We make prosthetic components and sell them by catalogue to limb-fitting clinics. Clinics ask us for a passive hydraulic ankle-foot prosthesis for active wearers, with nothing to charge.

1. Wearer up to 150 kg. With the weight over the toes, the ankle must hold 225 N m at the end of its toe-up travel.
2. At least 15° of ankle motion, nearly all toe down, so that the foot settles on slopes. The toe lifts by itself in swing. The forefoot also gives sideways on uneven ground.
3. The clinic sets the resistance to toe down and to toe up separately, with a hex key and without dismantling, each over at least a tenfold range.
4. The top is the standard male pyramid for four-screw receivers: 16.2 mm across its top, 11.7 mm high, flanks at 15°, on a dome of 25 mm radius.
5. Right foot first. It fits a cosmetic shell with room for 240 mm of length and 65 mm of width. Floor to top of pyramid: 145 mm at most.
6. Worn in shoes with a 10 mm heel, and in sandals: leave at least 10 mm beside the big toe for the post.
7. At most 750 g without shell.
8. Works from −20 to 60 °C. Survives 30 minutes under 1 m of fresh water (IP67).
9. The oil can be checked and topped up on the finished foot.
10. 1,500 a year. Works cost at most €700. We won't pay for dedicated tooling on metal pieces that may change with the next size.

We have our own machining, grinding and assembly, and work with the usual outside firms: foundries, forges, sheet metal shops, plastics and rubber moulders, composite and spring makers, heat treaters, platers, electronics assemblers, and stockists of seals, bearings and fasteners.

## Design

**What the toes do to the ankle**

150 kg is 1,471 N. To make 225 N m it must stand 153 mm ahead of the ankle axis, which is well out on the toes. The heel ends 37 mm behind the axis, so heel strike makes only 54 N m. The toe-up stop therefore sizes the joint.

My first thought is a rotary vane at the pivot. At 170 bar and 21 mm width, one vane needs an outer radius of about 37 mm round a 20 mm hub, and its straight edges leak. A cylinder seals on round surfaces, and it can stand right under the pyramid, so I put its axis 23.5 mm ahead of the pivot. The foot's pin lies 26.5 mm ahead of the pivot and 2.7 mm below it, measured along the keel. Over 17° this pin wanders 3.6 mm fore and aft, which a plain rod can't follow. A swinging cylinder could, but it couldn't carry the pyramid. Two links of 16.5 mm take up the wander, leaning at most 7° either way.

The lever is 24.3 mm at the toe-up end and 23.4 mm at the other, and the stroke is 7.0 mm. So 225 N m puts 9.3 kN on the piston. A 30 mm bore round a 13.94 mm rod has 554 mm², which makes 167 bar. I rate the unit at 170 bar. The pivot carries what the floor doesn't: 9.3 − 1.5 = 7.8 kN.

Both joints run in bought flanged bushes with woven PTFE liners. The links' bushes bear 9.3 kN on 120 mm², or 77 MPa; the pivot's bear 7.8 kN on 140 mm², or 56 MPa. The liners are rated at 150 MPa. The link pins are the hard spot: half the force on a 7.35 mm arm bends a 7.96 mm pin to about 690 MPa, where the hardened steel yields at about 1,300 MPa. They are of 420 stainless with induction-hardened journals, and their ends stay soft for riveting.

**Oil both ways**

With a rod on one side only, each stroke would push 1.07 ml of rod into the oil, and a reservoir would have to swallow it at every step. I give the piston a stub of the same diameter on top, so both chambers sweep 3.9 cm³. Only heat is left to deal with: 8.2 ml of silicone oil grows by about 0.66 ml over 80 °C. A sprung piston inside the stub has 11 mm of travel in an 11 mm bore, or 1.05 ml, and the rest is reserve, mostly for weeping seals.

The receiver's dome leaves an opening of only 26 mm at the top, so everything but the ring nut goes into the cylinder from below, and the bores step inward on the way up. The housing is 7075-T6, milled from billet and hard anodised. Under oil its barrel is thinnest at the lower cap's 34 mm bore, 3.3 mm, which gives 17 × 17 / 3.3 = 88 MPa of hoop stress; the alloy yields at about 500 MPa. A casting would need the tooling that the brief rules out, and its pores would be a risk at 170 bar. The pyramid and the cylinder's upper closure are one piece of hardened 420. It is pressed in from below against a shoulder, so no thread carries its upward pull.

Each direction has its own rotary spool in the back of the housing, turned through half a turn with a 4 mm key. A spiral groove throttles at the edge of a shared gallery and is deeper behind it. A long narrow passage would follow the oil's viscosity, which changes several times over from −20 to 60 °C; an edge does so much less. A ball check in each spool lets oil through one way only. The same seat, ball, spring and stop also serve as make-up and fill valves, four sets a foot. There are no hoses, cables or motor.

A coil under the piston pushes with 135 to 200 N, which is 3.3 to 4.7 N m at the ankle, and lifts the toe. It has to push oil through the toe-up valve, so a firm toe-up setting slows the lift. I estimate 19°/s at mid dial and 5°/s at the hardest. A swing lasts about 0.4 s, so a foot left toe down rises only 8° or 2° of its 15°, and the toe can catch and bring the wearer down. Before any foot goes to a wearer, a one-way bypass round the toe-up valve, open in swing and shut by the wearer's weight, must be added and tested; the model doesn't have it yet. Oil pressure can't be left to shut it: 15° in 0.4 s takes 38°/s, so a slow step at 35°/s would find it open. Still to be worked out are how the weight reaches the bypass, and where the housing has room for it.

At the toe-up end a TPU ring gives 0.4 mm, or 1°. Alone it would see 78 MPa on its grooved face. It therefore sinks into its groove, and the piston lands on steel at both sides of it: 9.3 kN on 115 mm², or about 80 MPa.

**Plates and toes**

The foot is two springs. A keel runs from under the ankle to the toes, and a sole plate from the heel to the toes, with a rubber pad between them at the arch. One thick plate would be too stiff at the heel if it held at the toes. A slot divides the forefoot so that each side can give on rough ground.

The base between ankle and keel is grade 2 titanium, laser cut from plate and then milled. A forging would save metal, but its die is what the cost aim forbids. Titanium stands bare in water, so the reamed bush seats need no coating.

Heel strike prises the plates apart at the toes, and glue is weak in peel. A wound carbon wrap holds each toe behind the glue. The plates pivot on a dry land between, which presses the glue's edge shut. Moulded rubber caps cover wraps and tips.

Both plates are laid up from carbon and epoxy. With the load at the heel's very end, 37 mm behind the axis, the sole plate sees 1,471 × 99 / 258 = about 560 MPa at the arch. With 1,323 N on the toes, 170 mm ahead of the axis, the keel on its own would see 1,323 × 85 / 196 = about 570 MPa just ahead of the arch, where it is 5.0 mm thick. Phenolic laminate could be milled from plate, but it breaks at 100 to 150 MPa. In the carbon plates seven plies of ten run along the foot, for an estimated 950 MPa, or 950 / 570 = 1.7 times the need. Their faces are moulded, because milling would cut the fibres that carry; only outlines, windows and bolt holes are machined.

**Building and service**

Spools, pyramid, lower cap and piston are built up on the bench. The spools go into the housing and one cross pin keeps both in. The pyramid is pressed in from below, the piston follows with its spring and cap, and the cap is screwed home. The unit is filled under vacuum. The base goes into the fork and the main pin through both; then the links are pressed on and riveted. The pyramid's air vent is sealed last, under the ring nut. Two bolts from below hold the keel. Pad and sole plate are glued on after them, then come the wraps and the caps; the sole plate's heel slot still lets a key reach both bolts. Oil is gauged and topped up through a valve in the housing's back.

**Against the brief**

- 150 kg and 225 N m: met by the static sums, for the ankle and for the carbon plates. The plates' estimated strength is to be tested, and so is fatigue, above all of the link pins. There is no relief valve: the pressure of a hard landing is still to be worked out, and if it passes 170 bar, one must be added.
- Motion: met, 17° where 15° is asked, of which 15° toe down. Toe lift: missed from the hardest setting to well past mid dial, for want of the bypass. Sideways give: to be tested.
- Separate settings by key: met, with a 4 mm socket in each spool, open at the top of the housing, behind the pyramid. Range: estimated at 110 to 5 N m toe down at 100°/s, and 70 to 1 N m toe up at 35°/s; to be tested.
- Pyramid and dome: met, to the sizes given: 16.2 mm across, 11.7 mm high, flanks at 15°, dome of 25 mm radius.
- Size: met, 218 mm long, 59 mm wide and 127 mm high, with caps; the limits are 240, 65 and 145 mm. The model is a right foot.
- Heel: met. Barefoot at the toe-up stop the shin leans 4° back, and a 10 mm heel brings it about upright. The receiver's screws set the rest.
- Sandal gap: met, 12.4 mm between the caps, for a post that needs 10 mm.
- Mass: a sum by piece, with the oil, gives about 700 g, but without the bypass. Whether the foot stays under 750 g isn't shown until the bypass is drawn and added to the sum; then it is to be weighed.
- −20 to 60 °C and IP67: to be tested, including the vent's sealant.
- Oil service: met, through the fill valve, behind one set screw with a 2.5 mm key.
- Cost: not costed; whether €700 holds at 1,500 a year must be worked out before release. Bar, billet and plate without dies, shared check valves and bought bushes serve it; the carbon plates and their moulds weigh against it.

design.py (build123d, millimetres) builds the pieces and their assembly, and ends with product, the parts list, where each made piece names the folder of its shop programs. Its other words: bodies: what moves as one, the first standing still; joins: how the copies of a body hold; joints: a tree, each at 0 in the pose drawn; holds_by: the pair that keeps a setting, or hand, or load; flexible: thin and springy; stops: copies that meet at the end of a range; loops: pins that close a linkage; springs: their two ends; order: each copy with the way it comes from, and how far; show: about six seconds of the product at work; in_place: wound, tied or threaded where it sits; carries: the load of its use; yearly: how many are made in a year; spec: the ratings, loads, sizes and flows of such a product; drives: what moves each axis. Part 1 of 2:

FILE: design.py
"""Passive hydraulic ankle-foot prosthesis: a forked housing rocks on a base, damped by a piston on two links."""

import functools
from math import acos, atan2, cos, degrees, hypot, radians, sin, sqrt, tan

from build123d import *


# ---- Axes. The main pivot is the origin of shin and foot; x points to the toe.
PIVOT_Z = 48.5
LEAN = 4  # of the shin, backward, at the toe-up stop
SLOPE = 9  # of the keel under the base
TRAVEL = 17  # 2 toe up and 15 toe down
CYL_X = 23.5  # cylinder and pyramid, ahead of the pivot
CRANK = (26.5, -2.7)  # lower link pin, along and above the keel
LINK_PITCH = 16.5

# ---- Housing, outside. Heights are from the pivot.
# Rows: height, radius of the barrel, half width over the pivot, tuck of the rear corners
HOUSING_ROWS = [
    (-14, 20.5, 22.3, 0), (-7, 20.5, 22.3, 0), (0, 20.5, 22.3, 0), (7, 20.5, 22.3, 0),
    (14, 20.5, 22.2, 0), (21, 20.5, 21.5, 0), (28, 20.3, 20, 0), (35, 19.6, 17.9, 0.3),
    (42, 18.9, 15.8, 0.8), (49, 18.6, 14.1, 1.3), (56, 18.6, 13.2, 1.6), (63, 18.6, 13, 1.6),
    (70, 18.6, 13, 1.6),
]
HOUSING_REAR = -15
CHEEK_R, CHEEK_EDGE, CHEEK_INNER_EDGE = 12.5, 4, 2.5
SPINE_R, SPINE_ANGLE = 60, 26.8  # hollow of the back, and where it leaves the cheek
THROAT_R, THROAT_ANGLE = 19, 61.5  # arch over the links
SKIRT_Z, SKIRT_FADE = 16, 1.7
TOP_Z = 65.1
DOME_R, DOME_TOP_R, DOME_FOOT_R = 25, 13.6, 18.9
BROW_R, BROW_ANGLE, COVE_R = 1.5, 72, 3.2
SHOULDER_ANGLE, SHOULDER_EDGE = 15, 1.2
FORK_GAP, FORK_R = 21.2, 3
THROAT_BORE = 36.8  # room for the links and the lower cap

# ---- Cylinder, heights from the pivot. It steps in from below, so that no seal is pushed over a port
BORE, ROD, ROD_CLEAR = 30, 14, 14.2
ROD_PLAY = 0.06  # 0.04 is left in a bush that its press fit has closed
SPIGOT_PLAY = 0.05
CAP_THREAD, CAP_PITCH, CAP_CORE, RING_THREAD, FINE_PITCH = 36, 1.5, 34.7, 21, 1
CAP_BORE, RELIEF_BORE, GLAND_BORE, NECK_BORE, RING_RECESS_D = 34, 31, 28, 22, 26
# The cap's bore starts right behind the thread, so that its full diameter backs the cap's O-ring
CAP_BORE_Z, CAP_SEAT_Z, BORE_Z, GLAND_BORE_Z, CEILING_Z, RING_Z = 24, 28.4, 32, 50.2, 55, 61.5
CEILING_R = 1  # the root of the ceiling, on which the pyramid pulls at every step
LEAD_IN, CAP_LEAD, SEAL_LEAD, SEAL_ANGLE, ROOT_R = 0.4, 0.3, 0.45, 30, 0.5

# ---- Seals: width and depth of the groove for each cord; the glands are open, and a bush closes each
GROOVE = {1: (1.4, 0.8), 1.5: (2.1, 1.2)}
LIP_SEAL_D, LIP_SEAL_H, GLAND_L, WIPER_H = 18, 3, 3.5, 3
ROD_BUSH_D, ROD_BUSH_L, STUB_BUSH_L = 20, 4.5, 3.1
STUB_BUSH_SUNK = 0.4  # behind the landing face, clear of the piston and of the unground root of its stub
ROD_BUSH_PRESS = 0.05  # the cap's thin boss gives, and grows more in heat
SLIPPER_ROOT_D, SLIPPER_GROOVE_W, SLIPPER_T, SLIPPER_W = 25.1, 2.2, 0.95, 2  # ISO 7425-1 groove

# ---- Lower cap, heights from its underside
LOWER_CAP_Z = 16.3
LOWER_THREAD_L, LOWER_RING_Z, LOWER_BOSS_Z = 5.3, 9, 13.2
LOWER_SEAL_Z, SPRING_FLOOR_Z = 4.9, 3
NEST_IN, NEST_OUT = 22.7, 29.3  # the spring's groove
LOWER_KEY_D, LOWER_KEY_R, LOWER_KEY_DEPTH = 2.5, 15.3, 2

# ---- Toe-up bumper. It cushions the last degree, up to about 35 N m, and then lies loose in four fifths of its groove;
# the piston has landed on the steel at both sides of it, which bears the rest of the rated moment at 80 MPa
BUMPER_SEAT_IN, BUMPER_SEAT_OUT, BUMPER_SEAT_H, BUMPER_SEAT_R = 22, 27.2, 2.4, 1
BUMPER_D, BUMPER_GIVE, BUMPER_GRIP, BUMPER_R = 25.7, 0.4, 0.3, 0.8
BUMPER_VENTS, BUMPER_VENT_W, BUMPER_VENT_H = 6, 2.5, 0.8

# ---- Piston and compensator
PISTON_D, PISTON_H, COLLAR_D, COLLAR_ROOT_R, STUB_L, STUB_EDGE, ROD_LEAD = 29.8, 4.6, 22.6, 0.4, 14.7, 0.1, 0.4
STUD_D, STUD_L, STUD_RELIEF_D, STUD_TAP_L = 8, 10, 6.5, 11.5
# The compensator sweeps 1.05 ml: 0.28 for the seals' weep, 0.66 for the oil from -20 to 60 C, and 0.11 more, to 73 C
COMP_BORE, COMP_DEPTH = 11, 19
COMP_FLOAT = 6.4  # at 20 C
COMP_H, COMP_PEG_D, COMP_PEG_H, COMP_RING_Z = 3.4, 7.3, 1.2, 1
# The retainer is screwed into the stub, and its cone leads the stub into the lip seal
RETAINER_D, RETAINER_PITCH, RETAINER_THREAD_L, RETAINER_SPIGOT_L, RETAINER_SKIRT_D = 12, 0.5, 3.2, 4.6, 10.8
RETAINER_RELIEF_D, RETAINER_RELIEF_W, RETAINER_CONE_H, CONE_ANGLE = 11.2, 1, 1.8, 20
RETAINER_BORE, RETAINER_LID, RETAINER_KEY_D, RETAINER_KEY_R = 9.6, 0.8, 1.5, 2.7
JET_X, JET_D, JET_PITCH, JET_L, JET_HOLE, JET_KEY, JET_KEY_DEPTH = -2.4, 3, 0.5, 2, 0.1, 1.5, 0.9
FEED_D, FEED_DROP = 1.2, 3.4
MAKE_UP_X, MAKE_UP_MOUTH, MAKE_UP_ANGLE, MAKE_UP_D, MAKE_UP_L = 2.1, 9.8, 30, 1.5, 11.5
# Springs: wire, outside diameter, active coils, free length
LIFT_SPRING = (2.6, 28.6, 2.75, 35.7)  # 135 to 200 N, which is 2.4 to 3.7 bar
COMP_SPRING = (0.7, 9, 4.5, 22.5)  # 6 to 16 N, which is 0.6 to 1.7 bar
CHECK_SPRING = (0.15, 2.7, 5, 4.6)  # opens at 0.2 bar, so that the lift spring can return the oil

# ---- Valves. Depths run down the spools' axes from the shoulder.
VALVE_AT, VALVE_PITCH = (-2.5, 56.5), 9.3
DIAL_D, DIAL_RECESS_D = 7.6, 8.2
KEY_AF, KEY_DEPTH = 4, 2.5  # ISO 2936 hex key
DOTS, DOT_R, DOT_SMALL, DOT_LARGE = 8, 3, 0.5, 1.1
DIAL_TURN = 180
INDEX_W, INDEX_DEPTH = 1, 0.2
# The bore steps down twice, so that no O-ring drags over a cross hole; each step has a lead-in, and lies just past the spool's shoulder, by 0.1 and 0.9
DIAL_H, VALVE_LAND_END, SPOOL_L = 7.2, 14.2, 27
DIAL_RECESS_DEPTH, VALVE_BORE, VALVE_STEP, NOSE_BORE, VALVE_DEPTH = 7.3, 7, 15.1, 6, 28.2
SPOOL_PLAY, NOSE_PLAY = 0.065, 0.085  # the hard anodising takes 0.025 of each
TIP_D, TIP_L = 5.7, 3.2  # the tip, which its pressed seat swells, stands clear of the bore
STOP_HOLE, STOP_PRESS, STOP_PIN_L, STOP_HEAD_L, STOP_DEPTH, STOP_REACH = 4, 0.02, 12.6, 3.5, 4.6, 6.5
STOP_FLAT, STOP_GROOVE_W, STOP_CORE_R, PULL_THREAD, PULL_PITCH, PULL_L = 1, 2.9, 2.6, 2, 0.4, 2.2
REAMED_SHORT, STOP_NOSE = 0.5, 0.6  # a reamer stops short of a hole's floor, and no piece fits into that end
SPOOL_RING_DEPTH, NOSE_RING_DEPTH = 9.4, 17
METER_DEPTH, METER_HOLE, METER_START, METER_END, METER_RUN_OUT_R = 12.6, 1.4, -68, 90, 6
# The metering groove is a spiral: its width, least and greatest depth. It throttles at the edge of the gallery and opens out behind it, so that
# viscosity counts little: toe down 110 to 5 N m at 100 deg/s, toe up 70 to 1 N m at 35 deg/s; from -20 to 60 C within +20 and -7 %
METER = {"Plantar": (0.8, 0.35, 1.3), "Dorsi": (0.5, 0.25, 1.5)}
SPOOL_HOLE, CHECK_BORE, CHECK_L, SEAT_L, BALL_D, BALL_LIFT = 2, 3.6, 8.5, 2.5, 3, 0.8
CAGE_D, CAGE_BORE, CAGE_FLANGE_D, CAGE_FLANGE_H, CAGE_PORT, CAGE_PORT_Z = 2.3, 1.5, 3.5, 0.5, 1.2, 1.6
GALLERY_D, GALLERY_END, PORT_D, PORT_END, PLUG_D, PLUG_L, PLUG_BACK, PLUG_SWELL = 2.8, 2, 2, 10, 3.2, 3.5, 3, 0.02
PLUG_DOME_D, PLUG_DOME_H = 2.8, 0.8
SLOT_PORT_D, SLOT_PORT_X, SLOT_PORT_Z, SLOT_PORT_W = 25, 13.8, 29.9, 1.6  # the lower port
# The fill port is in the back, where a key reaches it on the finished foot. A set screw presses a ball onto the step over its check valve
FILL_X, FILL_Y, FILL_D, FILL_PITCH, FILL_L, FILL_KEY = -4.7, 12.8, 5, 0.8, 4, 2.5
FILL_BALL_D, FILL_STEP, FILL_SEAT_DEPTH = 4, 7.1, 8.3

# ---- Pyramid: the standard male adapter for four-screw receivers
PYRAMID_H, PYRAMID_AF, PYRAMID_FLANK, PYRAMID_NECK_R = 11.7, 16.2, 15, 3.2
FLANK_H, PYRAMID_WAIST, PYRAMID_CORNER, PYRAMID_TOP_R = 7.6, (8, 3.4), (9.6, 9.4), 8
HUB_D = 20.5
# Its foot closes the cylinder; heights from its underside
PYRAMID_Z, FLANGE_H, FLANGE_EDGE, PYRAMID_RING_Z, NECK_END, HUB_THREAD_END = 46, 3.8, 0.6, 5.3, 13.8, 15.3
STUB_ROOM_H, STUB_ROOM_R = 17, 1
VENT_D, VENT_Z = 1, 14.4  # from the stub's room into the gap under the ring nut, at the side, where the hub bends least
KNURL_L = 2.5  # drawn plain
RING_D, RING_NOTCHES, RING_NOTCH_W, RING_NOTCH_H, RING_CLOCK = 25.8, 4, 6, 1.2, 40

# ---- Base, in the keel's directions, from the pivot
BASE_W, BASE_DROP, BASE_EDGE = 19, 13.6, 2
# Corners of its side: along, up, radius
BASE_SIDE = [(-17.5, -BASE_DROP, 0), (-17.5, 3, 11), (-2, 12.5, 10), (13, 5, 8), (29.5, 5, 8), (42, -10.5, 3), (42, -BASE_DROP, 0)]
# Flanged bushes to ISO 3547: bore, outside, length, flange. At the rated moment their woven liners bear 80 MPa in the links and 55 in the pivot
PIVOT_BUSH, LINK_BUSH, BUSH_FLANGE_T = (10, 12, 9, 18), (8, 10, 9.5, 15), 1
BUSH_BEND_R, SEAT_CHAMFER = 1, 1.2  # the chamfer clears the bend under the flange
RUN_PLAY, PRESS = 0.04, 0.03
PIN_HEAD_D, PIN_HEAD_H, PIN_SEAT_Y, PIN_END_Y = 11, 1.6, 21.8, -22.4
PIN_FAR_HOLE = 9.8  # a step that lets the pin through the bushes
LINK_R, LINK_WAIST_R, LINK_T, LINK_HOLE, LINK_EDGE = 6.2, 14, 3, 6.4, 0.4
RIVET_H, RIVET_EDGE = 0.3, 0.25  # the crown of a pin's head, over the link
EYE_R, EYE_TOP, EYE_TOP_W = 7, 7.5, 13.2
# Keel bolts: place, thread, pitch, washer's diameter and thickness
BOLTS = {"rear": (-10.3, 6, 1, 16, 4), "front": (13.7, 8, 1.25, 24, 5)}
BOLT_L, BOLT_HEAD, BOLT_CLEAR, WASHER_PROUD = 20, 2.24, 1.1, 0.6

# ---- Keel and sole plate: x and z over the floor
KEEL_T, KEEL_REAR, KEEL_REAR_R, KEEL_CHAMFER = 9.5, -22, 16.7, (2.5, 4.5)
KEEL_FLAT_TOP, KEEL_FLAT_UNDER, KEEL_SLOT_START = 42.5, 85, 45.5
KEEL_TOP = [(63, 22.2), (78, 18.2), (93, 15.2), (108, 12.9), (123, 11.2), (140, 10.5), (160, 11.3), (182, 13.2)]
KEEL_UNDER = [(110, 7.8), (124, 6.5)]
LAND_START, BOND_ANGLE = (138, 6.6), 5.5  # the plates meet under the toe caps, on a land that is waxed and takes no glue
BOND_X, BOND_LINE, BOND_RAMP = 150, 0.1, 1  # the glue lies in a recess of the sole plate, from here to the tips
HEEL_X, HEEL_HALF, HEEL_R, HEEL_INNER_R = -37, 23.7, 17, 1.5
HEEL_TOP = [(HEEL_X, 3.8), (-24, 3.5), (-10, 5.4), (8, 11), (24, 14.5), (40, 15.6)]
SOLE_TOP = [(95, 8.3), (110, 6.3), (124, 5.5)]
SOLE_UNDER = [(HEEL_X, 0.4), (-25, 0.05), (-10, 1.7), (8, 6.2), (24, 9.2), (39, 10), (56, 8.8), (71, 6.1), (86, 3), (101, 1.1),
              (116, 0.4), (130, 1.1), (150, 3.1), (182, 8.8)]
ARCH = (62, 78)  # where the sole plate bears on the pad
SLOT_W, HEEL_SLOT_W, HEEL_SLOT_TAPER = 3, 8, (8, 15)  # the keys for both keel bolts pass through the heel's slot
TOE_SLOT_W, TOE_SLOT_FLARE = 7, (116, 127)
SOLE_BRIDGE = (37, 60)
BALL_X, BALL_HALF, TOE_BREAK_X, TOE_X, TOE_R = 122, 28.2, 136, 179, 4
OUTER_TOE_Y, BIG_TOE_Y, SANDAL_X, SANDAL_R = -11.2, (11.3, 21.5), 151.5, 5.5
PAD_T, PAD_START, PAD_HALF = 1.5, 37, (20.5, 23.5)
SKIN_T, PLY_T, PLY_ANGLES = 0.2, 0.15, (0, 0, 0, 45, 0, 0, -45, 0, 0, 90)
# The wearer's weight on the heel prises the toes open. Two carbon wraps, 9 mm short of the glue, hold them with 3 to 3.6 kN, and with at most 620 MPa at
# their rear edges, a third of their strength. The plates pivot on the land, so that the glue's edge is pressed shut with 2 to 3 MPa
WRAP_X, WRAP_W, WRAP_T, WRAP_TOW = 135, 6, 0.8, 0.2
# A wrap's seat has parallel sides and round edges, so that it neither slides nor kinks
WRAP_Y, WRAP_R, WRAP_ROOM, WRAP_RUN_OUT_R = (3.9, 25.8), 2, 0.5, 3
CAP_X, CAP_MID_Z, CAP_TILT, CAP_WALL, CAP_EDGE = 130, 5.9, 5, 1.2, 1.8
CAP_MOUTH, CAP_RAMP = 0.6, 3
CAP_TOP = [(128, 12.4), (142, 12.2), (160, 12.8), (184, 15.2)]
CAP_UNDER = [(128, 0), (134, 0), (146, 0.8), (164, 3.4), (184, 7.4)]


def polar(radius, angle, centre=(0, 0)):
    return centre[0] + radius * cos(radians(angle)), centre[1] + radius * sin(radians(angle))


def turned_by(point, angle):
    return polar(hypot(*point), degrees(atan2(point[1], point[0])) + angle)


def eye_height(toe_down):
    """Height of the upper link pin on the cylinder's axis."""
    x, z = turned_by(CRANK, -LEAN - SLOPE - toe_down)
    return z + sqrt(LINK_PITCH**2 - (x - CYL_X) ** 2)


def on_keel(x, z):
    """A point over the floor, in the keel's directions from the pivot."""
    return turned_by((x, z - PIVOT_Z), SLOPE)


# ---- Sizes that follow
EYE_Z = eye_height(0)
STROKE = EYE_Z - eye_height(TRAVEL)
ROD_END_Z = EYE_Z + EYE_TOP
COLLAR_Z = round(LOWER_CAP_Z + LOWER_BOSS_Z + STROKE - ROD_END_Z, 2)  # piston heights are from the rod's end
BUMPER_H = BUMPER_SEAT_H + BUMPER_GIVE
PISTON_TOP = round(PYRAMID_Z - BUMPER_GIVE - ROD_END_Z, 2)
PISTON_UNDER = PISTON_TOP - PISTON_H
SLIPPER_Z = PISTON_TOP - PISTON_H / 2
STUB_TOP = PISTON_TOP + STUB_L
COMP_FLOOR = STUB_TOP - COMP_DEPTH
LIFT_SPRING_L = ROD_END_Z + PISTON_UNDER - LOWER_CAP_Z - SPRING_FLOOR_Z
RETAINER_Z, RETAINER_H = STUB_TOP - RETAINER_SPIGOT_L, RETAINER_SPIGOT_L + RETAINER_CONE_H
COMP_RISE = round(RETAINER_Z - COMP_FLOOR - COMP_FLOAT - COMP_H, 2)
COMP_SPRING_L = COMP_RISE + RETAINER_H - RETAINER_LID
BALL_SEATED = sqrt(BALL_D**2 - SPOOL_HOLE**2) / 2
BALL_IN_SPRING = sqrt(BALL_D**2 - (CHECK_SPRING[1] - 2 * CHECK_SPRING[0]) ** 2) / 2
CHECK_SPRING_L = CHECK_L - SEAT_L - BALL_SEATED - BALL_IN_SPRING - CAGE_FLANGE_H
CAGE_L = round(CHECK_L - SEAT_L - BALL_SEATED - BALL_LIFT - sqrt(BALL_D**2 - CAGE_BORE**2) / 2, 2)
STOP_GROOVE_Z = -STOP_DEPTH - STOP_FLAT - SPIGOT_PLAY
ROOF_Z = SKIRT_Z + 0.1
FILL_BALL_DEPTH = FILL_STEP - sqrt(FILL_BALL_D**2 - CHECK_BORE**2) / 2
FILL_TAP_L = round(FILL_BALL_DEPTH - FILL_BALL_D / 2 + 1.5 * FILL_PITCH, 1)
CAP_THREAD_Z = LOWER_CAP_Z + LOWER_THREAD_L + 1.5 * CAP_PITCH  # the tap's lead lies past the cap's thread, so that the cap's rim seats
RING_H = TOP_Z - RING_Z
HUB_H = TOP_Z - PYRAMID_Z
NECK_LEAD = (GLAND_BORE - NECK_BORE) / 2 + SEAL_LEAD - (CEILING_Z - GLAND_BORE_Z) * tan(radians(SEAL_ANGLE))  # one cone leads into both
KEEL_UNDER_W = -BASE_DROP - KEEL_T

SHIN = Pos(0, 0, PIVOT_Z) * Rot(0, -LEAN, 0)
FOOT = Pos(0, 0, PIVOT_Z) * Rot(0, SLOPE, 0)
VALVE = Pos(VALVE_AT[0], 0, VALVE_AT[1]) * Rot(0, -SHOULDER_ANGLE, 0)  # in the housing
FILL_PORT = Pos(FILL_X, FILL_Y, SLOT_PORT_Z + SLOT_PORT_W / 2) * Rot(0, 90, 0)  # in the housing, with z pointing in
TOE = Pos(CAP_X, 0, CAP_MID_Z) * Rot(0, -CAP_TILT, 0)
FLIP = Rot(180, 0, 0)
BOTTOM = (Align.CENTER, Align.CENTER, Align.MIN)
TOP = (Align.CENTER, Align.CENTER, Align.MAX)


# ---- Sketches that several pieces use
def rounded_outline(corners, plane=Plane.XY):
    """A polygon (x, y, radius) with its corners rounded."""
    with BuildSketch(plane) as sketch:
        with BuildLine():
            Polyline(*[c[:2] for c in corners], close=True)
        make_face()
        for x, y, radius in corners:
            if radius:
                fillet(sketch.vertices().sort_by_distance((x, y, 0))[0], radius)
    return sketch.sketch


def half_section(points):
    """The half section (radius, height) of a round piece; a third number rounds that corner."""
    return rounded_outline([(*point, 0)[:3] for point in points], Plane.XZ)


def ring_section(inner_d, outer_d, z, height, lower_r=0, upper_r=0):
    inner, outer = inner_d / 2, outer_d / 2
    return half_section([(inner, z, lower_r), (outer, z, lower_r), (outer, z + height, upper_r), (inner, z + height, upper_r)])


def oring_groove(bore, z, cord):
    """The groove from z upward, in a piece that seals in that bore."""
    width, depth = GROOVE[cord]
    return ring_section(bore - 2 * depth, bore + 1, z, width)


def land(d, z0, z1, first=0.0, last=0.0, angle=45):
    """A length of one diameter in a half section, with a chamfer at either end (negative in a bore)."""
    r, run = d / 2, 1 / tan(radians(angle))
    start = [(r - first, z0), (r, z0 + abs(first) * run)] if first else [(r, z0)]
    return start + ([(r, z1 - abs(last) * run), (r - last, z1)] if last else [(r, z1)])


def drill_point(d, angle=118):
    return d / 2 / tan(radians(angle / 2))


def blind_hole(steps, angle=118):
    """The half section of a hole from z = 0 down: (diameter, depth) of each step, then the drill's point."""
    points, top = [(0, 0)], 0
    for d, depth in steps:
        points += [(d / 2, -top), (d / 2, -depth)]
        top = depth
    return half_section(points + [(0, -top - round(drill_point(d, angle), 6))])


def cutter(section):
    with BuildPart() as tool:
        revolve(section, Axis.Z)
    return tool.part


def tapped_hole(d, pitch, depth):
    return cutter(blind_hole([(d, depth), (d - pitch, depth + 2 * pitch)]))


def hex_socket(af, depth):
    """A broached socket from z = 0 down, with its pilot hole and chip room."""
    with BuildPart() as socket:
        with BuildSketch():
            RegularPolygon(af / 2, 6, major_radius=False, rotation=30)
        extrude(amount=-depth)
        revolve(blind_hole([(af - 0.05, depth + 0.3)], 140), Axis.Z)
    return socket.part


# ---- Housing
def housing_section(z, radius, half, tuck):
    """The round barrel in front, running out in two flanks to the rear."""
    leave = degrees(atan2(half, -CYL_X) - acos(radius / hypot(half, CYL_X)))
    side = [polar(radius, leave * k / 6, (CYL_X, 0)) for k in range(1, 7)]
    x0, y0 = side[-1]
    for k in range(1, 8):
        x = x0 + (HOUSING_REAR - x0) * k / 7
        side.append((x, half + (y0 - half) * x / x0 - tuck * (min(x - 2, 0) / 10) ** 2))
    points = [(x, -y) for x, y in reversed(side)] + [(CYL_X + radius, 0)] + side
    with BuildSketch(Plane.XY.offset(z)) as sketch:
        with BuildLine():
            add(Edge.make_spline(points, parameters=list(range(len(points)))))
            Line(points[-1], points[0])
        make_face()
    return sketch.sketch


def throat(skirt_z, radius=THROAT_R, clear=0.0):
    """Where the cheek's front edge starts, where it bends, and where it runs into the skirt."""
    start = polar(CHEEK_R + clear, THROAT_ANGLE - 90)
    z = skirt_z - radius * (1 - cos(radians(THROAT_ANGLE)))
    bend = (start[0] + (z - start[1]) / tan(radians(THROAT_ANGLE)), z)
    return start, bend, (bend[0] + radius * sin(radians(THROAT_ANGLE)), skirt_z)


def crown():
    """Dome, brow, cove and shoulder about the cylinder's axis: the points between them."""
    centre = (0, TOP_Z - sqrt(DOME_R**2 - DOME_TOP_R**2))
    foot_angle = degrees(acos(DOME_FOOT_R / DOME_R))
    brow = polar(BROW_R, 90 - BROW_ANGLE, polar(DOME_R - BROW_R, foot_angle, centre))
    cove = polar(COVE_R, 270 - SHOULDER_ANGLE, polar(COVE_R, 90 - BROW_ANGLE, brow))
    return (DOME_TOP_R, TOP_Z), polar(DOME_R, foot_angle, centre), brow, cove, polar(30, -SHOULDER_ANGLE, cove)


@functools.cache
def housing_body():
    """The outside of the housing, before fork and bores."""
    sections = [housing_section(*row) for row in HOUSING_ROWS]
    back = polar(CHEEK_R, 180 - SPINE_ANGLE)
    nape = polar(SPINE_R, 31, polar(SPINE_R + CHEEK_R, 180 - SPINE_ANGLE))
    front, high = CYL_X + 30, TOP_Z + 2
    rim, foot, brow, cove, shoulder = crown()
    with BuildPart() as body:
        loft(sections)
        # Side view: back, cheek, throat and skirt
        start, bend, end = throat(SKIRT_Z - SKIRT_FADE)
        with BuildSketch(Plane.XZ):
            with BuildLine():
                RadiusArc(back, nape, -SPINE_R)
                ThreePointArc(back, (0, -CHEEK_R), start)
                Line(start, bend)
                RadiusArc(bend, end, THROAT_R)
                Polyline(end, (front, end[1]), (front, high), (nape[0], high), nape)
            make_face()
        extrude(amount=30, both=True, mode=Mode.INTERSECT)
        flank = body.faces().sort_by(SortBy.AREA)[-1]
        fillet([e for e in flank.edges() if e.center().Z < nape[1] - 2], CHEEK_EDGE)
        # The rounded edge fades toward the front of the skirt
        start, bend, end = throat(SKIRT_Z, clear=0.1)
        with BuildSketch(Plane.XZ):
            with BuildLine():
                RadiusArc(bend, end, THROAT_R)
                Polyline(end, (front, SKIRT_Z), (front, bend[1]), bend)
            make_face()
        extrude(amount=30, both=True, mode=Mode.SUBTRACT)
        # Dome and shoulder; the receiver of the pylon seats on the dome
        with BuildPart(mode=Mode.PRIVATE) as cap:
            with BuildSketch(Plane.XZ):
                with BuildLine():
                    Polyline(shoulder, (shoulder[0], high), (0, high), (0, TOP_Z), rim)
                    RadiusArc(rim, foot, DOME_R)
                    RadiusArc(foot, brow, BROW_R)
                    RadiusArc(brow, cove, -COVE_R)
                    Line(cove, shoulder)
                make_face()
            revolve(axis=Axis.Z)
        with Locations((CYL_X, 0, 0)):
            add(cap.part, mode=Mode.SUBTRACT)
        fillet([e for e in body.edges(Select.NEW) if e.geom_type == GeomType.BSPLINE], SHOULDER_EDGE)
    return body.part


@functools.cache
def housing_fork():
    """The housing with its fork, before the bores."""
    with BuildPart() as fork:
        add(housing_body())
        with Locations((CYL_X, 0, SKIRT_Z + 0.3)):
            Cylinder(THROAT_BORE / 2, 40, align=TOP, mode=Mode.SUBTRACT)
        with BuildSketch(Plane.YZ.offset(CYL_X)):
            with Locations((0, ROOF_Z)):
                RectangleRounded(FORK_GAP, 50, FORK_R, align=(Align.CENTER, Align.MAX))
        extrude(amount=-50, mode=Mode.SUBTRACT)
        mouth = [e for e in fork.edges() if abs(e.center().Y) < FORK_GAP / 2 + 0.01 and e.center().Z < ROOF_Z + 0.01]
        fillet([e for e in mouth if e.center().X < 0 and abs(e.center().Y) > 1 and e.length < 30 and e.geom_type == GeomType.CIRCLE], CHEEK_INNER_EDGE)
    return fork.part


CYLINDER_BORE = (
    land(CAP_THREAD, SKIRT_Z, CAP_THREAD_Z) + land(CAP_CORE, CAP_THREAD_Z, CAP_BORE_Z)
    + land(CAP_BORE, CAP_BORE_Z, CAP_SEAT_Z, -CAP_LEAD, angle=SEAL_ANGLE) + land(RELIEF_BORE, CAP_SEAT_Z, BORE_Z)
    + land(BORE, BORE_Z, GLAND_BORE_Z, -SEAL_LEAD, angle=SEAL_ANGLE) + land(GLAND_BORE, GLAND_BORE_Z, CEILING_Z, -SEAL_LEAD, angle=SEAL_ANGLE)[:-1]
    + [(GLAND_BORE / 2, CEILING_Z, CEILING_R)] + land(NECK_BORE, CEILING_Z, RING_Z, -NECK_LEAD, angle=SEAL_ANGLE) + land(RING_RECESS_D, RING_Z, TOP_Z)
)
FILL_STEPS = [(FILL_D, FILL_TAP_L), (FILL_D - FILL_PITCH, FILL_STEP), (CHECK_BORE, FILL_SEAT_DEPTH + CHECK_L)]
VALVE_INSIDE = (
    land(NOSE_BORE, -VALVE_DEPTH, -VALVE_STEP, 0, -LEAD_IN, SEAL_ANGLE) + land(VALVE_BORE, -VALVE_STEP, -DIAL_RECESS_DEPTH, 0, -LEAD_IN, SEAL_ANGLE)
    + land(DIAL_RECESS_D, -DIAL_RECESS_DEPTH, 2)
)
GALLERY_START = 10  # behind the spools, clear of the back


def make_housing():
    rear = VALVE * Pos(-GALLERY_START, 0, 0) * Rot(0, -90, 0)
    with BuildPart() as housing:
        add(housing_fork())
        with Locations((CYL_X, 0, 0)):
            add(cutter(half_section([(0, SKIRT_Z), *CYLINDER_BORE, (0, TOP_Z)])), mode=Mode.SUBTRACT)
        # Main pin, with the seat of its head; the far cheek's hole is the smaller
        with Locations(Rot(-90, 0, 0)):
            Cylinder(PIN_FAR_HOLE / 2, 30, align=TOP, mode=Mode.SUBTRACT)
            add(cutter(half_section([(0, 0), *land(PIVOT_BUSH[0], 0, PIN_SEAT_Y, 0, -0.3), *land(PIN_HEAD_D + 0.2, PIN_SEAT_Y, 30), (0, 30)])), mode=Mode.SUBTRACT)
        # Spool bores, and the index mark between the dials
        with Locations(*[VALVE * Pos(0, side * VALVE_PITCH / 2, 0) for side in (-1, 1)]):
            add(cutter(half_section([(0, -VALVE_DEPTH), *VALVE_INSIDE, (0, 2)])), mode=Mode.SUBTRACT)
        with Locations(VALVE * Pos(0, 0, -INDEX_DEPTH)):
            Box(INDEX_W, VALVE_PITCH, 1, align=BOTTOM, mode=Mode.SUBTRACT)
        # Stop pin and upper gallery, square to the spools
        with Locations(rear * Pos(-STOP_DEPTH, 0, 0)):
            Cylinder(STOP_HOLE / 2, GALLERY_START + STOP_REACH, align=TOP, mode=Mode.SUBTRACT)
        with Locations(rear * Pos(-METER_DEPTH, 0, 0)):
            steps = [(PLUG_D, REAMED_SHORT - PLUG_BACK), (GALLERY_D, GALLERY_END), (PORT_D, PORT_END)]
            add(cutter(blind_hole([(d, GALLERY_START + depth) for d, depth in steps], 140)), mode=Mode.SUBTRACT)
        # A slot from the cylinder's relief opens the feet of both spool bores and the fill valve
        with Locations((SLOT_PORT_X, 0, SLOT_PORT_Z)):
            Cylinder(SLOT_PORT_D / 2, SLOT_PORT_W, align=BOTTOM, mode=Mode.SUBTRACT)
        with Locations(FILL_PORT * Pos(0, 0, -1) * FLIP):
            add(cutter(blind_hole([(d, 1 + depth) for d, depth in FILL_STEPS], 180)), mode=Mode.SUBTRACT)
    return housing.part


# ---- Pyramid
PYRAMID_SEAT = CEILING_Z - PYRAMID_Z
STUB_SEAT_L = STUB_BUSH_SUNK + STUB_BUSH_L
GLAND_END = STUB_SEAT_L + GLAND_L
PYRAMID_FOOT = (
    land(PISTON_D, 0, FLANGE_H, FLANGE_EDGE) + land(GLAND_BORE - SPIGOT_PLAY, FLANGE_H, PYRAMID_SEAT, 0, CEILING_R)
    + [((NECK_BORE + PRESS) / 2, PYRAMID_SEAT, ROOT_R)] + land(NECK_BORE + PRESS, PYRAMID_SEAT, NECK_END, 0, 0.3)[1:]
    + land(RING_THREAD, NECK_END, HUB_H, 0, (RING_THREAD - HUB_D) / 2)
)
PYRAMID_INSIDE = (
    land(ROD_BUSH_D, 0, STUB_SEAT_L, -0.2) + land(LIP_SEAL_D, STUB_SEAT_L, GLAND_END, -0.25, angle=SEAL_ANGLE)
    + [(ROD_CLEAR / 2, GLAND_END), (ROD_CLEAR / 2, STUB_ROOM_H, STUB_ROOM_R)]
)


def pyramid_head():
    """The turned head over the hub: a cove to the waist, a cone, and a round edge. Points, from the hub up."""
    waist, corner = [(r, HUB_H + h) for r, h in (PYRAMID_WAIST, PYRAMID_CORNER)]
    return (HUB_D / 2, HUB_H), waist, corner, (PYRAMID_TOP_R, HUB_H + PYRAMID_H)


def pyramid_flank():
    """A flank from the top down: its two ends, the end of the neck's radius, and its run-out."""
    top = (PYRAMID_AF / 2, HUB_H + PYRAMID_H)
    foot = (top[0] - FLANK_H * tan(radians(PYRAMID_FLANK)), top[1] - FLANK_H)
    centre = polar(PYRAMID_NECK_R, -PYRAMID_FLANK, foot)
    return top, foot, (centre[0], centre[1] - PYRAMID_NECK_R), (HUB_D / 2 + 1, centre[1] - PYRAMID_NECK_R)


def make_pyramid():
    """It goes in from below and bears on the cylinder's ceiling, so that no thread carries its pull. A knurl takes its twist.

    A vent lets out the air that stub and compensator displace as the unit is built and filled. It is sealed last, so that no water is drawn in.
    """
    hub, waist, corner, top = pyramid_head()
    crest, foot, neck, out = pyramid_flank()
    with BuildPart() as pyramid:
        revolve(half_section([*PYRAMID_FOOT, (0, HUB_H), (0, STUB_ROOM_H), *PYRAMID_INSIDE[::-1]]), Axis.Z)
        revolve(oring_groove(GLAND_BORE, PYRAMID_RING_Z, 1.5), Axis.Z, mode=Mode.SUBTRACT)
        revolve(ring_section(BUMPER_SEAT_IN, BUMPER_SEAT_OUT, 0, BUMPER_SEAT_H, upper_r=BUMPER_SEAT_R), Axis.Z, mode=Mode.SUBTRACT)
        with BuildSketch(Plane.XZ):
            with BuildLine():
                Polyline(top, (0, top[1]), (0, HUB_H), hub)
                cone = Line(waist, corner)
                TangentArc(waist, hub, tangent=-(cone % 0))
                TangentArc(corner, top, tangent=cone % 1)
            make_face()
        revolve(axis=Axis.Z)
        for way in range(0, 360, 90):
            with BuildSketch(Plane.XZ.rotated((0, 0, way))):
                with BuildLine():
                    Polyline(neck, out, (out[0], crest[1]), crest, foot)
                    RadiusArc(foot, neck, -PYRAMID_NECK_R)
                make_face()
            extrude(amount=HUB_D, both=True, mode=Mode.SUBTRACT)
        with Locations(Pos(0, 0, VENT_Z) * Rot(-90, 0, 0)):
            Cylinder(VENT_D / 2, NECK_BORE / 2, align=BOTTOM, mode=Mode.SUBTRACT)
    return pyramid.part


RING_OUTSIDE = land(RING_D, 0, RING_H, 0.3, 0.3)
RING_INSIDE = land(RING_THREAD, 0, RING_H, -0.2)


def make_ring_nut():
    """It draws the pyramid onto its seat."""
    with BuildPart() as ring:
        revolve(half_section(RING_OUTSIDE + RING_INSIDE[::-1]), Axis.Z)
        with BuildSketch(Plane.XY.offset(RING_H)):
            with PolarLocations((RING_D + RING_THREAD) / 4, RING_NOTCHES):
                Rectangle(RING_D - RING_THREAD, RING_NOTCH_W)
        extrude(amount=-RING_NOTCH_H, mode=Mode.SUBTRACT)
    return ring.part


# ---- Lower cap, bushes and bumper
LOWER_RIM_Z = CAP_SEAT_Z - LOWER_CAP_Z
LOWER_BUSH_Z = LOWER_SEAL_Z + GLAND_L
LOWER_OUTSIDE = (
    land(CAP_THREAD, 0, LOWER_THREAD_L, 0.6) + land(CAP_BORE - SPIGOT_PLAY, LOWER_THREAD_L + 1, LOWER_RIM_Z, 0, 0.3)
    + land(NEST_IN, LOWER_RIM_Z, LOWER_BOSS_Z, 0, 0.3)
)
LOWER_INSIDE = (
    land(LIP_SEAL_D, 0, WIPER_H, -0.3) + land(ROD_CLEAR, WIPER_H, LOWER_SEAL_Z)
    + land(LIP_SEAL_D, LOWER_SEAL_Z, LOWER_BUSH_Z, 0, -0.25, SEAL_ANGLE) + land(ROD_BUSH_D, LOWER_BUSH_Z, LOWER_BOSS_Z, 0, -0.2)
)


def make_lower_cap():
    """Its rim seats in the housing, and its boss is the toe-down stop."""
    with BuildPart() as cap:
        revolve(half_section(LOWER_OUTSIDE + LOWER_INSIDE[::-1]), Axis.Z)
        revolve(oring_groove(CAP_BORE, LOWER_RING_Z, 1.5), Axis.Z, mode=Mode.SUBTRACT)
        revolve(ring_section(NEST_IN, NEST_OUT, SPRING_FLOOR_Z, LOWER_RIM_Z - SPRING_FLOOR_Z, ROOT_R), Axis.Z, mode=Mode.SUBTRACT)
        with Locations(*[(side * LOWER_KEY_R, 0) for side in (-1, 1)]):
            Cylinder(LOWER_KEY_D / 2, LOWER_KEY_DEPTH, align=BOTTOM, mode=Mode.SUBTRACT)
    return cap.part


def guide_section(length, press):
    """Outside and inside of a bush that guides the piston, and shuts a lip seal in."""
    return land(ROD_BUSH_D + press, 0, length, 0.3, 0.3), land(ROD, 0, length, -LEAD_IN, -LEAD_IN)


def guide_bush(length, press):
    outside, inside = guide_section(length, press)
    with BuildPart() as bush:
        revolve(half_section(outside + inside[::-1]), Axis.Z)
    return bush.part


def make_rod_bush():
    return guide_bush(ROD_BUSH_L, ROD_BUSH_PRESS)


def make_stub_bush():
    return guide_bush(STUB_BUSH_L, PRESS)


def make_stop_bumper():
    """Grooves in its face let the oil out from under it."""
    with BuildPart() as bumper:
        revolve(ring_section(BUMPER_SEAT_IN - BUMPER_GRIP, BUMPER_D, 0, BUMPER_H, upper_r=BUMPER_R), Axis.Z)
        with BuildSketch():
            with PolarLocations((BUMPER_D + BUMPER_SEAT_IN) / 4, BUMPER_VENTS):
                Rectangle(BUMPER_D - BUMPER_SEAT_IN, BUMPER_VENT_W)
        extrude(amount=BUMPER_VENT_H, mode=Mode.SUBTRACT)
    return bumper.part


# ---- Piston
ROD_D = ROD - ROD_PLAY
PISTON_OUTSIDE = (
    land(ROD_D, 0, COLLAR_Z, ROD_LEAD, angle=SEAL_ANGLE)[:-1] + [(ROD_D / 2, COLLAR_Z, ROOT_R)]
    + land(COLLAR_D, COLLAR_Z, PISTON_UNDER, 0.3)[:-1] + [(COLLAR_D / 2, PISTON_UNDER, COLLAR_ROOT_R)]
    + land(PISTON_D, PISTON_UNDER, PISTON_TOP, 0.3, 0.3)
    + [(ROD_D / 2, PISTON_TOP, ROOT_R)] + land(ROD_D, PISTON_TOP, STUB_TOP, 0, STUB_EDGE, CONE_ANGLE)[1:]
)
RETAINER_CORE, RETAINER_TAP_L = RETAINER_D - RETAINER_PITCH, RETAINER_THREAD_L + 1.5 * RETAINER_PITCH
COMP_TOP = STUB_TOP - RETAINER_TAP_L - 1.5 * RETAINER_PITCH
PISTON_INSIDE = land(COMP_BORE, COMP_FLOOR, COMP_TOP, 0, (COMP_BORE - RETAINER_CORE) / 2, CONE_ANGLE) + [(RETAINER_CORE / 2, STUB_TOP)]
JET_TAP_L = JET_L + 1.5 * JET_PITCH
MAKE_UP_PORT = Pos(MAKE_UP_MOUTH, 0, PISTON_TOP) * Rot(0, MAKE_UP_ANGLE, 0)


def make_piston():
    """Rod and stub have one diameter, so that both chambers sweep the same oil."""
    with BuildPart() as piston:
        revolve(half_section([(0, 0), *PISTON_OUTSIDE, *PISTON_INSIDE[::-1], (0, COMP_FLOOR)]), Axis.Z)
        revolve(ring_section(SLIPPER_ROOT_D, BORE, SLIPPER_Z - SLIPPER_GROOVE_W / 2, SLIPPER_GROOVE_W), Axis.Z, mode=Mode.SUBTRACT)
        with Locations(FLIP):
            add(tapped_hole(STUD_D, FINE_PITCH, STUD_TAP_L), mode=Mode.SUBTRACT)
        with Locations((0, 0, STUB_TOP)):
            Cylinder(RETAINER_D / 2, RETAINER_TAP_L, align=TOP, mode=Mode.SUBTRACT)
        # The orifice, and its feed from the lower chamber through the collar
        with Locations((JET_X, 0, COMP_FLOOR)):
            add(cutter(blind_hole([(JET_D, JET_TAP_L), (JET_D - JET_PITCH, FEED_DROP + FEED_D / 2)])), mode=Mode.SUBTRACT)
        with Locations(Pos(JET_X, 0, COMP_FLOOR - FEED_DROP) * Rot(0, -90, 0)):
            Cylinder(FEED_D / 2, COLLAR_D / 2, align=BOTTOM, mode=Mode.SUBTRACT)
        # The make-up valve passes on to the upper chamber what the orifice lets in at heel strike
        with Locations((MAKE_UP_X, 0, COMP_FLOOR)):
            Cylinder(CHECK_BORE / 2, CHECK_L, align=TOP, mode=Mode.SUBTRACT)
        with Locations(MAKE_UP_PORT * Pos(0, 0, 1)):
            add(cutter(blind_hole([(MAKE_UP_D, 1 + MAKE_UP_L)])), mode=Mode.SUBTRACT)
    return piston.part


COMP_OUTSIDE = land(COMP_BORE - SPIGOT_PLAY, 0, COMP_H, 0.3) + land(COMP_PEG_D, COMP_H, COMP_H + COMP_PEG_H, 0, 0.3)


def make_compensator_piston():
    with BuildPart() as piston:
        revolve(half_section([(0, 0), *COMP_OUTSIDE, (0, COMP_H + COMP_PEG_H)]), Axis.Z)
        revolve(oring_groove(COMP_BORE, COMP_RING_Z, 1), Axis.Z, mode=Mode.SUBTRACT)
    return piston.part


RETAINER_THREAD_Z, RETAINER_RELIEF_Z = RETAINER_SPIGOT_L - RETAINER_THREAD_L, RETAINER_SPIGOT_L - RETAINER_RELIEF_W
CONE_FOOT_R = ROD_D / 2 - STUB_EDGE
RETAINER_OUTSIDE = (
    land(RETAINER_SKIRT_D, 0, RETAINER_THREAD_Z) + land(RETAINER_D, RETAINER_THREAD_Z, RETAINER_SPIGOT_L, LEAD_IN)
    + [(CONE_FOOT_R, RETAINER_SPIGOT_L), (CONE_FOOT_R - RETAINER_CONE_H * tan(radians(CONE_ANGLE)), RETAINER_H)]
)
RETAINER_KEYS = [(side * RETAINER_KEY_R, 0) for side in (-1, 1)]


def make_compensator_retainer():
    """A cup that seats the spring and stops the compensator. The holes for its pin spanner open the spring's room to the room over the stub."""
    with BuildPart() as retainer:
        revolve(half_section([(0, 0), *RETAINER_OUTSIDE, (0, RETAINER_H)]), Axis.Z)
        revolve(ring_section(RETAINER_RELIEF_D, ROD, RETAINER_RELIEF_Z, RETAINER_RELIEF_W), Axis.Z, mode=Mode.SUBTRACT)
        Cylinder(RETAINER_BORE / 2, RETAINER_H - RETAINER_LID, align=BOTTOM, mode=Mode.SUBTRACT)
        with Locations(*RETAINER_KEYS):
            Hole(RETAINER_KEY_D / 2)
    return retainer.part


def coil(spring, length):
    # The tube that the coils fill
    wire, outer = spring[:2]
    with BuildPart() as tube:
        revolve(ring_section(outer - 2 * wire, outer, 0, length), Axis.Z)
    return tube.part


def make_toe_lift_spring():
    return coil(LIFT_SPRING, LIFT_SPRING_L)


def make_compensator_spring():
    return coil(COMP_SPRING, COMP_SPRING_L)


def make_check_spring():
    return coil(CHECK_SPRING, CHECK_SPRING_L)


# ---- Valves
SPOOL_D, NOSE_D = VALVE_BORE - SPOOL_PLAY, NOSE_BORE - NOSE_PLAY
SPOOL_OUTSIDE = (
    land(TIP_D, -SPOOL_L, TIP_L - SPOOL_L, 0.3) + land(NOSE_D, TIP_L - SPOOL_L, -VALVE_LAND_END, (NOSE_D - TIP_D) / 2, angle=CONE_ANGLE)[1:]
    + land(SPOOL_D, -VALVE_LAND_END, -DIAL_H, 0.15) + land(DIAL_D, -DIAL_H, 0, 0, 0.15)
)
SPOOL_GROOVES = [(NOSE_BORE, -NOSE_RING_DEPTH - GROOVE[1][0] / 2), (VALVE_BORE, -SPOOL_RING_DEPTH - GROOVE[1][0] / 2)]
SPOOL_HOLE_L = SPOOL_L - METER_DEPTH + METER_HOLE

def dial_dots():
    """Place and diameter of each dot; the largest, for the most damping, stands at the index."""
    return [(polar(DOT_R, -90 + DIAL_TURN * k / (DOTS - 1)), DOT_LARGE + (DOT_SMALL - DOT_LARGE) * k / (DOTS - 1)) for k in range(DOTS)]


def meter_floor(valve, steps=8):
    """Points on the floor of the metering groove, which deepens by an equal share at each step."""
    _, least, greatest = METER[valve]
    return [polar(SPOOL_D / 2 - least * (greatest / least) ** (k / steps), METER_START + (METER_END - METER_START) * k / steps) for k in range(steps + 1)]


def rotary_spool(valve):
    """An adjuster. Oil runs between gallery and cross hole along the spiral groove."""
    with BuildPart() as spool:
        revolve(half_section([(0, -SPOOL_L), *SPOOL_OUTSIDE, (0, 0)]), Axis.Z)
        for bore, z in SPOOL_GROOVES:
            revolve(oring_groove(bore, z, 1), Axis.Z, mode=Mode.SUBTRACT)
        add(hex_socket(KEY_AF, KEY_DEPTH), mode=Mode.SUBTRACT)
        for place, d in dial_dots():
            with Locations(place):
                Cone(0, d / 2, d / 2, align=TOP, mode=Mode.SUBTRACT)
        # The stop pin runs in this groove, and meets its flats after half a turn
        with BuildSketch(Plane.XY.offset(STOP_GROOVE_Z)):
            Circle(DIAL_D / 2)
            Circle(STOP_CORE_R, mode=Mode.SUBTRACT)
            Rectangle(DIAL_D, 2 * STOP_CORE_R, align=(Align.MAX, Align.CENTER), mode=Mode.SUBTRACT)
        extrude(amount=STOP_GROOVE_W, mode=Mode.SUBTRACT)
        with BuildSketch(Plane.XY.offset(-METER_DEPTH)):
            with BuildLine():
                floor = Spline(*meter_floor(valve))
                shallow = JernArc(floor @ 0, -(floor % 0), METER_RUN_OUT_R, 50)
                deep = JernArc(floor @ 1, floor % 1, METER_RUN_OUT_R, -50)
                ThreePointArc(shallow @ 1, (DIAL_D, 0), deep @ 1)
            make_face()
        extrude(amount=METER[valve][0] / 2, both=True, mode=Mode.SUBTRACT)
        with Locations(Pos(0, 0, -METER_DEPTH) * Rot(-90, 0, 0)):
            Cylinder(METER_HOLE / 2, SPOOL_D, align=BOTTOM, mode=Mode.SUBTRACT)
        # Room for the check valve
        with Locations(Pos(0, 0, -SPOOL_L) * FLIP):
            add(cutter(blind_hole([(CHECK_BORE, CHECK_L), (SPOOL_HOLE, SPOOL_HOLE_L)])), mode=Mode.SUBTRACT)
    return spool.part


def make_plantar_adjuster():
    return rotary_spool("Plantar")


def make_dorsi_adjuster():
    with BuildPart() as spool:
        add(rotary_spool("Dorsi"))
        mirror(about=Plane.XZ, mode=Mode.REPLACE)
    return spool.part


SEAT_OUTSIDE = land(CHECK_BORE + PRESS, 0, SEAT_L, 0.2, 0.2)


def make_check_seat():
    with BuildPart() as seat:
        revolve(half_section(SEAT_OUTSIDE + land(SPOOL_HOLE, 0, SEAT_L)[::-1]), Axis.Z)
    return seat.part


CAGE_OUTSIDE = land(CAGE_FLANGE_D, 0, CAGE_FLANGE_H) + land(CAGE_D, CAGE_FLANGE_H, CAGE_L)


def make_ball_stop():
    """Guides the spring and ends the ball's lift; the oil passes through its cross hole."""
    with BuildPart() as stop:
        revolve(half_section(CAGE_OUTSIDE + land(CAGE_BORE, 0, CAGE_L)[::-1]), Axis.Z)
        with Locations(Pos(0, 0, CAGE_PORT_Z) * Rot(0, 90, 0)):
            Cylinder(CAGE_PORT / 2, CAGE_FLANGE_D, mode=Mode.SUBTRACT)
    return stop.part


STOP_OUTSIDE = land(STOP_HOLE + STOP_PRESS, 0, STOP_HEAD_L, 0.2) + land(STOP_HOLE - RUN_PLAY, STOP_HEAD_L, STOP_PIN_L, 0, STOP_NOSE)


def make_stop_pin():
    """Its flat bears on the lips of both spools, and its sides end their turn. The thread in its head is for a puller."""
    with BuildPart() as pin:
        revolve(half_section([(0, 0), *STOP_OUTSIDE, (0, STOP_PIN_L)]), Axis.Z)
        with Locations((STOP_FLAT, 0, STOP_HEAD_L)):
            Box(STOP_HOLE, STOP_HOLE, STOP_PIN_L, align=(Align.MIN, Align.CENTER, Align.MIN), mode=Mode.SUBTRACT)
        with Locations(FLIP):
            add(tapped_hole(PULL_THREAD, PULL_PITCH, PULL_L), mode=Mode.SUBTRACT)
    return pin.part


# ---- Linkage
def bush_seat(d):
    """A bore across the lug, chamfered at both mouths."""
    return cutter(half_section([(0, -BASE_W / 2), *land(d, -BASE_W / 2, BASE_W / 2, -SEAT_CHAMFER, -SEAT_CHAMFER), (0, BASE_W / 2)]))


STUD_OUTSIDE = land(STUD_D, EYE_TOP, EYE_TOP + STUD_L, 0, 0.6)


def eye_outline():
    corner = (EYE_TOP_W / 2, EYE_TOP)
    x, z = polar(EYE_R, degrees(atan2(EYE_TOP, corner[0]) - acos(EYE_R / hypot(*corner))))
    with BuildSketch(Plane.XZ) as sketch:
        with BuildLine():
            Polyline((x, z), corner, (-corner[0], EYE_TOP), (-x, z))
            ThreePointArc((-x, z), (0, -EYE_R), (x, z))
        make_face()
    return sketch.sketch


def make_rod_eye():
    with BuildPart() as eye:
        extrude(eye_outline(), amount=BASE_W / 2, both=True)
        revolve(half_section([(0, EYE_TOP), *STUD_OUTSIDE, (0, EYE_TOP + STUD_L)]), Axis.Z)
        revolve(ring_section(STUD_RELIEF_D, ROD, EYE_TOP, 1.5 * FINE_PITCH), Axis.Z, mode=Mode.SUBTRACT)
        with Locations(Rot(90, 0, 0)):
            add(bush_seat(LINK_BUSH[1]), mode=Mode.SUBTRACT)
    return eye.part


def link_outline():
    """Two eyes and a waist; the lower eye is the origin."""
    away = sqrt((LINK_R + LINK_WAIST_R) ** 2 - (LINK_PITCH / 2) ** 2)
    x, y = polar(LINK_R, degrees(atan2(away, LINK_PITCH / 2)))
    with BuildSketch() as sketch:
        with BuildLine():
            ThreePointArc((x, y), (-LINK_R, 0), (x, -y))
            RadiusArc((x, -y), (LINK_PITCH - x, -y), LINK_WAIST_R)
            ThreePointArc((LINK_PITCH - x, -y), (LINK_PITCH + LINK_R, 0), (LINK_PITCH - x, y))
            RadiusArc((LINK_PITCH - x, y), (x, y), LINK_WAIST_R)
        make_face()
    return sketch.sketch


def make_link():
    with BuildPart() as link:
        extrude(link_outline(), amount=LINK_T / 2, both=True)
        with Locations((0, 0), (LINK_PITCH, 0)):
            Hole(LINK_HOLE / 2)
        chamfer(link.faces().filter_by(Plane.XY).edges(), LINK_EDGE)
    return link.part


LINK_PIN_HALF = FORK_GAP / 2 + LINK_T
LINK_SPIGOT = LINK_HOLE + PRESS


def link_pin_outside(end):
    """Journal, shoulders and spigots, with this form at both ends."""
    half = land(LINK_BUSH[0] - RUN_PLAY, 0, FORK_GAP / 2, 0, 0.1)[1:] + [(LINK_SPIGOT / 2, FORK_GAP / 2, LINK_EDGE), *end]
    return [(r, -z, *root) for r, z, *root in half[::-1]] + half


def link_pin(end):
    with BuildPart() as pin:
        revolve(half_section([(0, -end[-1][1]), *link_pin_outside(end), (0, end[-1][1])]), Axis.Z)
    return pin.part


def make_link_pin():
    """Its shoulders space the links. Its ends stand 0.4 proud of them, and are riveted into heads that fill their countersinks."""
    countersunk = land(LINK_SPIGOT, 0, LINK_PIN_HALF, 0, PRESS / 2 - LINK_EDGE)[1:]
    return link_pin(countersunk + land(LINK_HOLE + 2 * LINK_EDGE, LINK_PIN_HALF, LINK_PIN_HALF + RIVET_H, 0, RIVET_EDGE)[1:])


PIN_LAND_Y = FORK_GAP / 2 + 1
MAIN_PIN_OUTSIDE = (
    land(PIN_FAR_HOLE + PRESS, PIN_END_Y, 0.1 - FORK_GAP / 2, 0.5) + land(PIVOT_BUSH[0] - RUN_PLAY, 0.6 - FORK_GAP / 2, PIN_LAND_Y - 0.5)
    + land(PIVOT_BUSH[0] + PRESS, PIN_LAND_Y, PIN_SEAT_Y) + land(PIN_HEAD_D, PIN_SEAT_Y, PIN_SEAT_Y + PIN_HEAD_H, 0, 0.5)
)


def make_main_pin():
    """Stepped, so that it passes the bushes and is pressed into both cheeks at once."""
    with BuildPart() as pin:
        revolve(half_section([(0, PIN_END_Y), *MAIN_PIN_OUTSIDE, (0, PIN_SEAT_Y + PIN_HEAD_H)]), Axis.Z)
    return pin.part


def bolt_tap_depth(pitch):
    return round(BOLT_L - KEEL_T - WASHER_PROUD + 2 * pitch, 1)


def make_base():
    with BuildPart() as base:
        extrude(rounded_outline(BASE_SIDE, Plane.XZ), amount=BASE_W / 2, both=True)
        fillet([e for e in base.faces().filter_by(Plane.XZ).edges() if e.center().Z > -BASE_DROP + 0.1], BASE_EDGE)
        for (x, z), bush in (((0, 0), PIVOT_BUSH), (CRANK, LINK_BUSH)):
            with Locations(Pos(x, 0, z) * Rot(90, 0, 0)):
                add(bush_seat(bush[1]), mode=Mode.SUBTRACT)
        for x, d, pitch, *_ in BOLTS.values():
            with Locations(Pos(x, 0, -BASE_DROP) * FLIP):
                add(tapped_hole(d, pitch, bolt_tap_depth(pitch)), mode=Mode.SUBTRACT)
    return base.part


def washer_section(which):
    """Outside and inside of a load washer, from its outer face; it takes an ISO 10642 head."""
    _, d, _, outer, thickness = BOLTS[which]
    hole = round(d * BOLT_CLEAR, 1)
    return land(outer, 0, thickness, LEAD_IN, LEAD_IN), land(hole, 0, thickness, -(BOLT_HEAD * d - hole) / 2)


def load_washer(which):
    outside, inside = washer_section(which)
    with BuildPart() as washer:
        revolve(half_section(outside + inside[::-1]), Axis.Z)
    return washer.part


def make_rear_load_washer():
    return load_washer("rear")


def make_front_load_washer():
    return load_washer("front")


# ---- Keel and sole plate
def on_bond(x, under=0.0):
    """A point on the flat underside of the keel's toes, or so far under it."""
    return x, LAND_START[1] + (x - LAND_START[0]) * tan(radians(BOND_ANGLE)) - under


BOND_END = TOE_X + 3
BLANK_HALF = BALL_HALF + 10
WRAP_SEAT = (WRAP_X - WRAP_ROOM, WRAP_X + WRAP_W + WRAP_ROOM)


def keel_side():
    """The keel from the side, in its own directions: flat under the base, then thinning to the toes."""
    top = [(KEEL_FLAT_TOP, -BASE_DROP), *(on_keel(*p) for p in KEEL_TOP)]
    under = [(KEEL_FLAT_UNDER, KEEL_UNDER_W), *(on_keel(*p) for p in (*KEEL_UNDER, LAND_START))]
    with BuildSketch(Plane.XZ) as sketch:
        with BuildLine():
            Spline(*top, tangents=((1, 0), polar(1, SLOPE + CAP_TILT)))
            Polyline(top[-1], on_keel(*on_bond(BOND_END)), under[-1])
            Spline(*under, tangents=((1, 0), polar(1, SLOPE + BOND_ANGLE)))
            Polyline(under[0], (KEEL_REAR + KEEL_CHAMFER[0], KEEL_UNDER_W), (KEEL_REAR - KEEL_CHAMFER[0], KEEL_UNDER_W + 2 * KEEL_CHAMFER[1]),
                     (KEEL_REAR - KEEL_CHAMFER[0], -BASE_DROP), top[0])
        make_face()
    return sketch.sketch


def sole_side():
    arch = [(x, PIVOT_Z + (KEEL_UNDER_W - PAD_T) / cos(radians(SLOPE)) - x * tan(radians(SLOPE))) for x in ARCH]
    bond = [LAND_START, on_bond(BOND_X), on_bond(BOND_X + BOND_RAMP, BOND_LINE), on_bond(BOND_END, BOND_LINE)]
    with BuildSketch(Plane.XZ) as sketch:
        with BuildLine():
            Spline(*HEEL_TOP, arch[0], tangents=(polar(1, -4), polar(1, -SLOPE)))
            Line(*arch)
            Spline(arch[1], *SOLE_TOP, bond[0], tangents=(polar(1, -SLOPE), polar(1, BOND_ANGLE)))
            Polyline(*bond, SOLE_UNDER[-1])
            Spline(*SOLE_UNDER)
            Line(SOLE_UNDER[0], HEEL_TOP[0])
        make_face()
    return sketch.sketch


def toe_corners(side, grow=0.0):
    """The corners of a toe from its outer edge round to the slot: side 1 has the sandal gap."""
    edge, slot, tip = side * (BALL_HALF + grow), side * (TOE_SLOT_W / 2 - grow), TOE_X + 1.3 * grow
    if side < 0:
        return [(TOE_BREAK_X, edge, 25), (tip, OUTER_TOE_Y - 0.7 * grow, TOE_R + grow), (tip, slot, TOE_R + grow)]
    inner, outer = BIG_TOE_Y[0] - grow, BIG_TOE_Y[1] + grow
    return [(TOE_BREAK_X, edge, 25), (tip, outer, TOE_R + grow), (tip, inner, TOE_R + grow),
            (SANDAL_X + grow, inner, SANDAL_R - grow), (SANDAL_X + grow, slot, 2 + grow)]


def forefoot(slot_start):
    """Both toes and the slot between them, from one side of the ball to the other."""
    slot = [(slot_start, SLOT_W / 2, SLOT_W / 2 - 0.01), (TOE_SLOT_FLARE[0], SLOT_W / 2, 20), (TOE_SLOT_FLARE[1], TOE_SLOT_W / 2, 10)]
    return [(BALL_X, -BALL_HALF, 60), *toe_corners(-1), *[(x, -y, r) for x, y, r in slot[::-1]], *slot, *toe_corners(1)[::-1], (BALL_X, BALL_HALF, 60)]


def keel_plan():
    toes = [(KEEL_SLOT_START if x == KEEL_SLOT_START else on_keel(x, KEEL_TOP[-1][1])[0], y, r) for x, y, r in forefoot(KEEL_SLOT_START)]
    return rounded_outline([(KEEL_REAR, -KEEL_REAR_R, KEEL_REAR_R), *toes, (KEEL_REAR, KEEL_REAR_R, KEEL_REAR_R)])
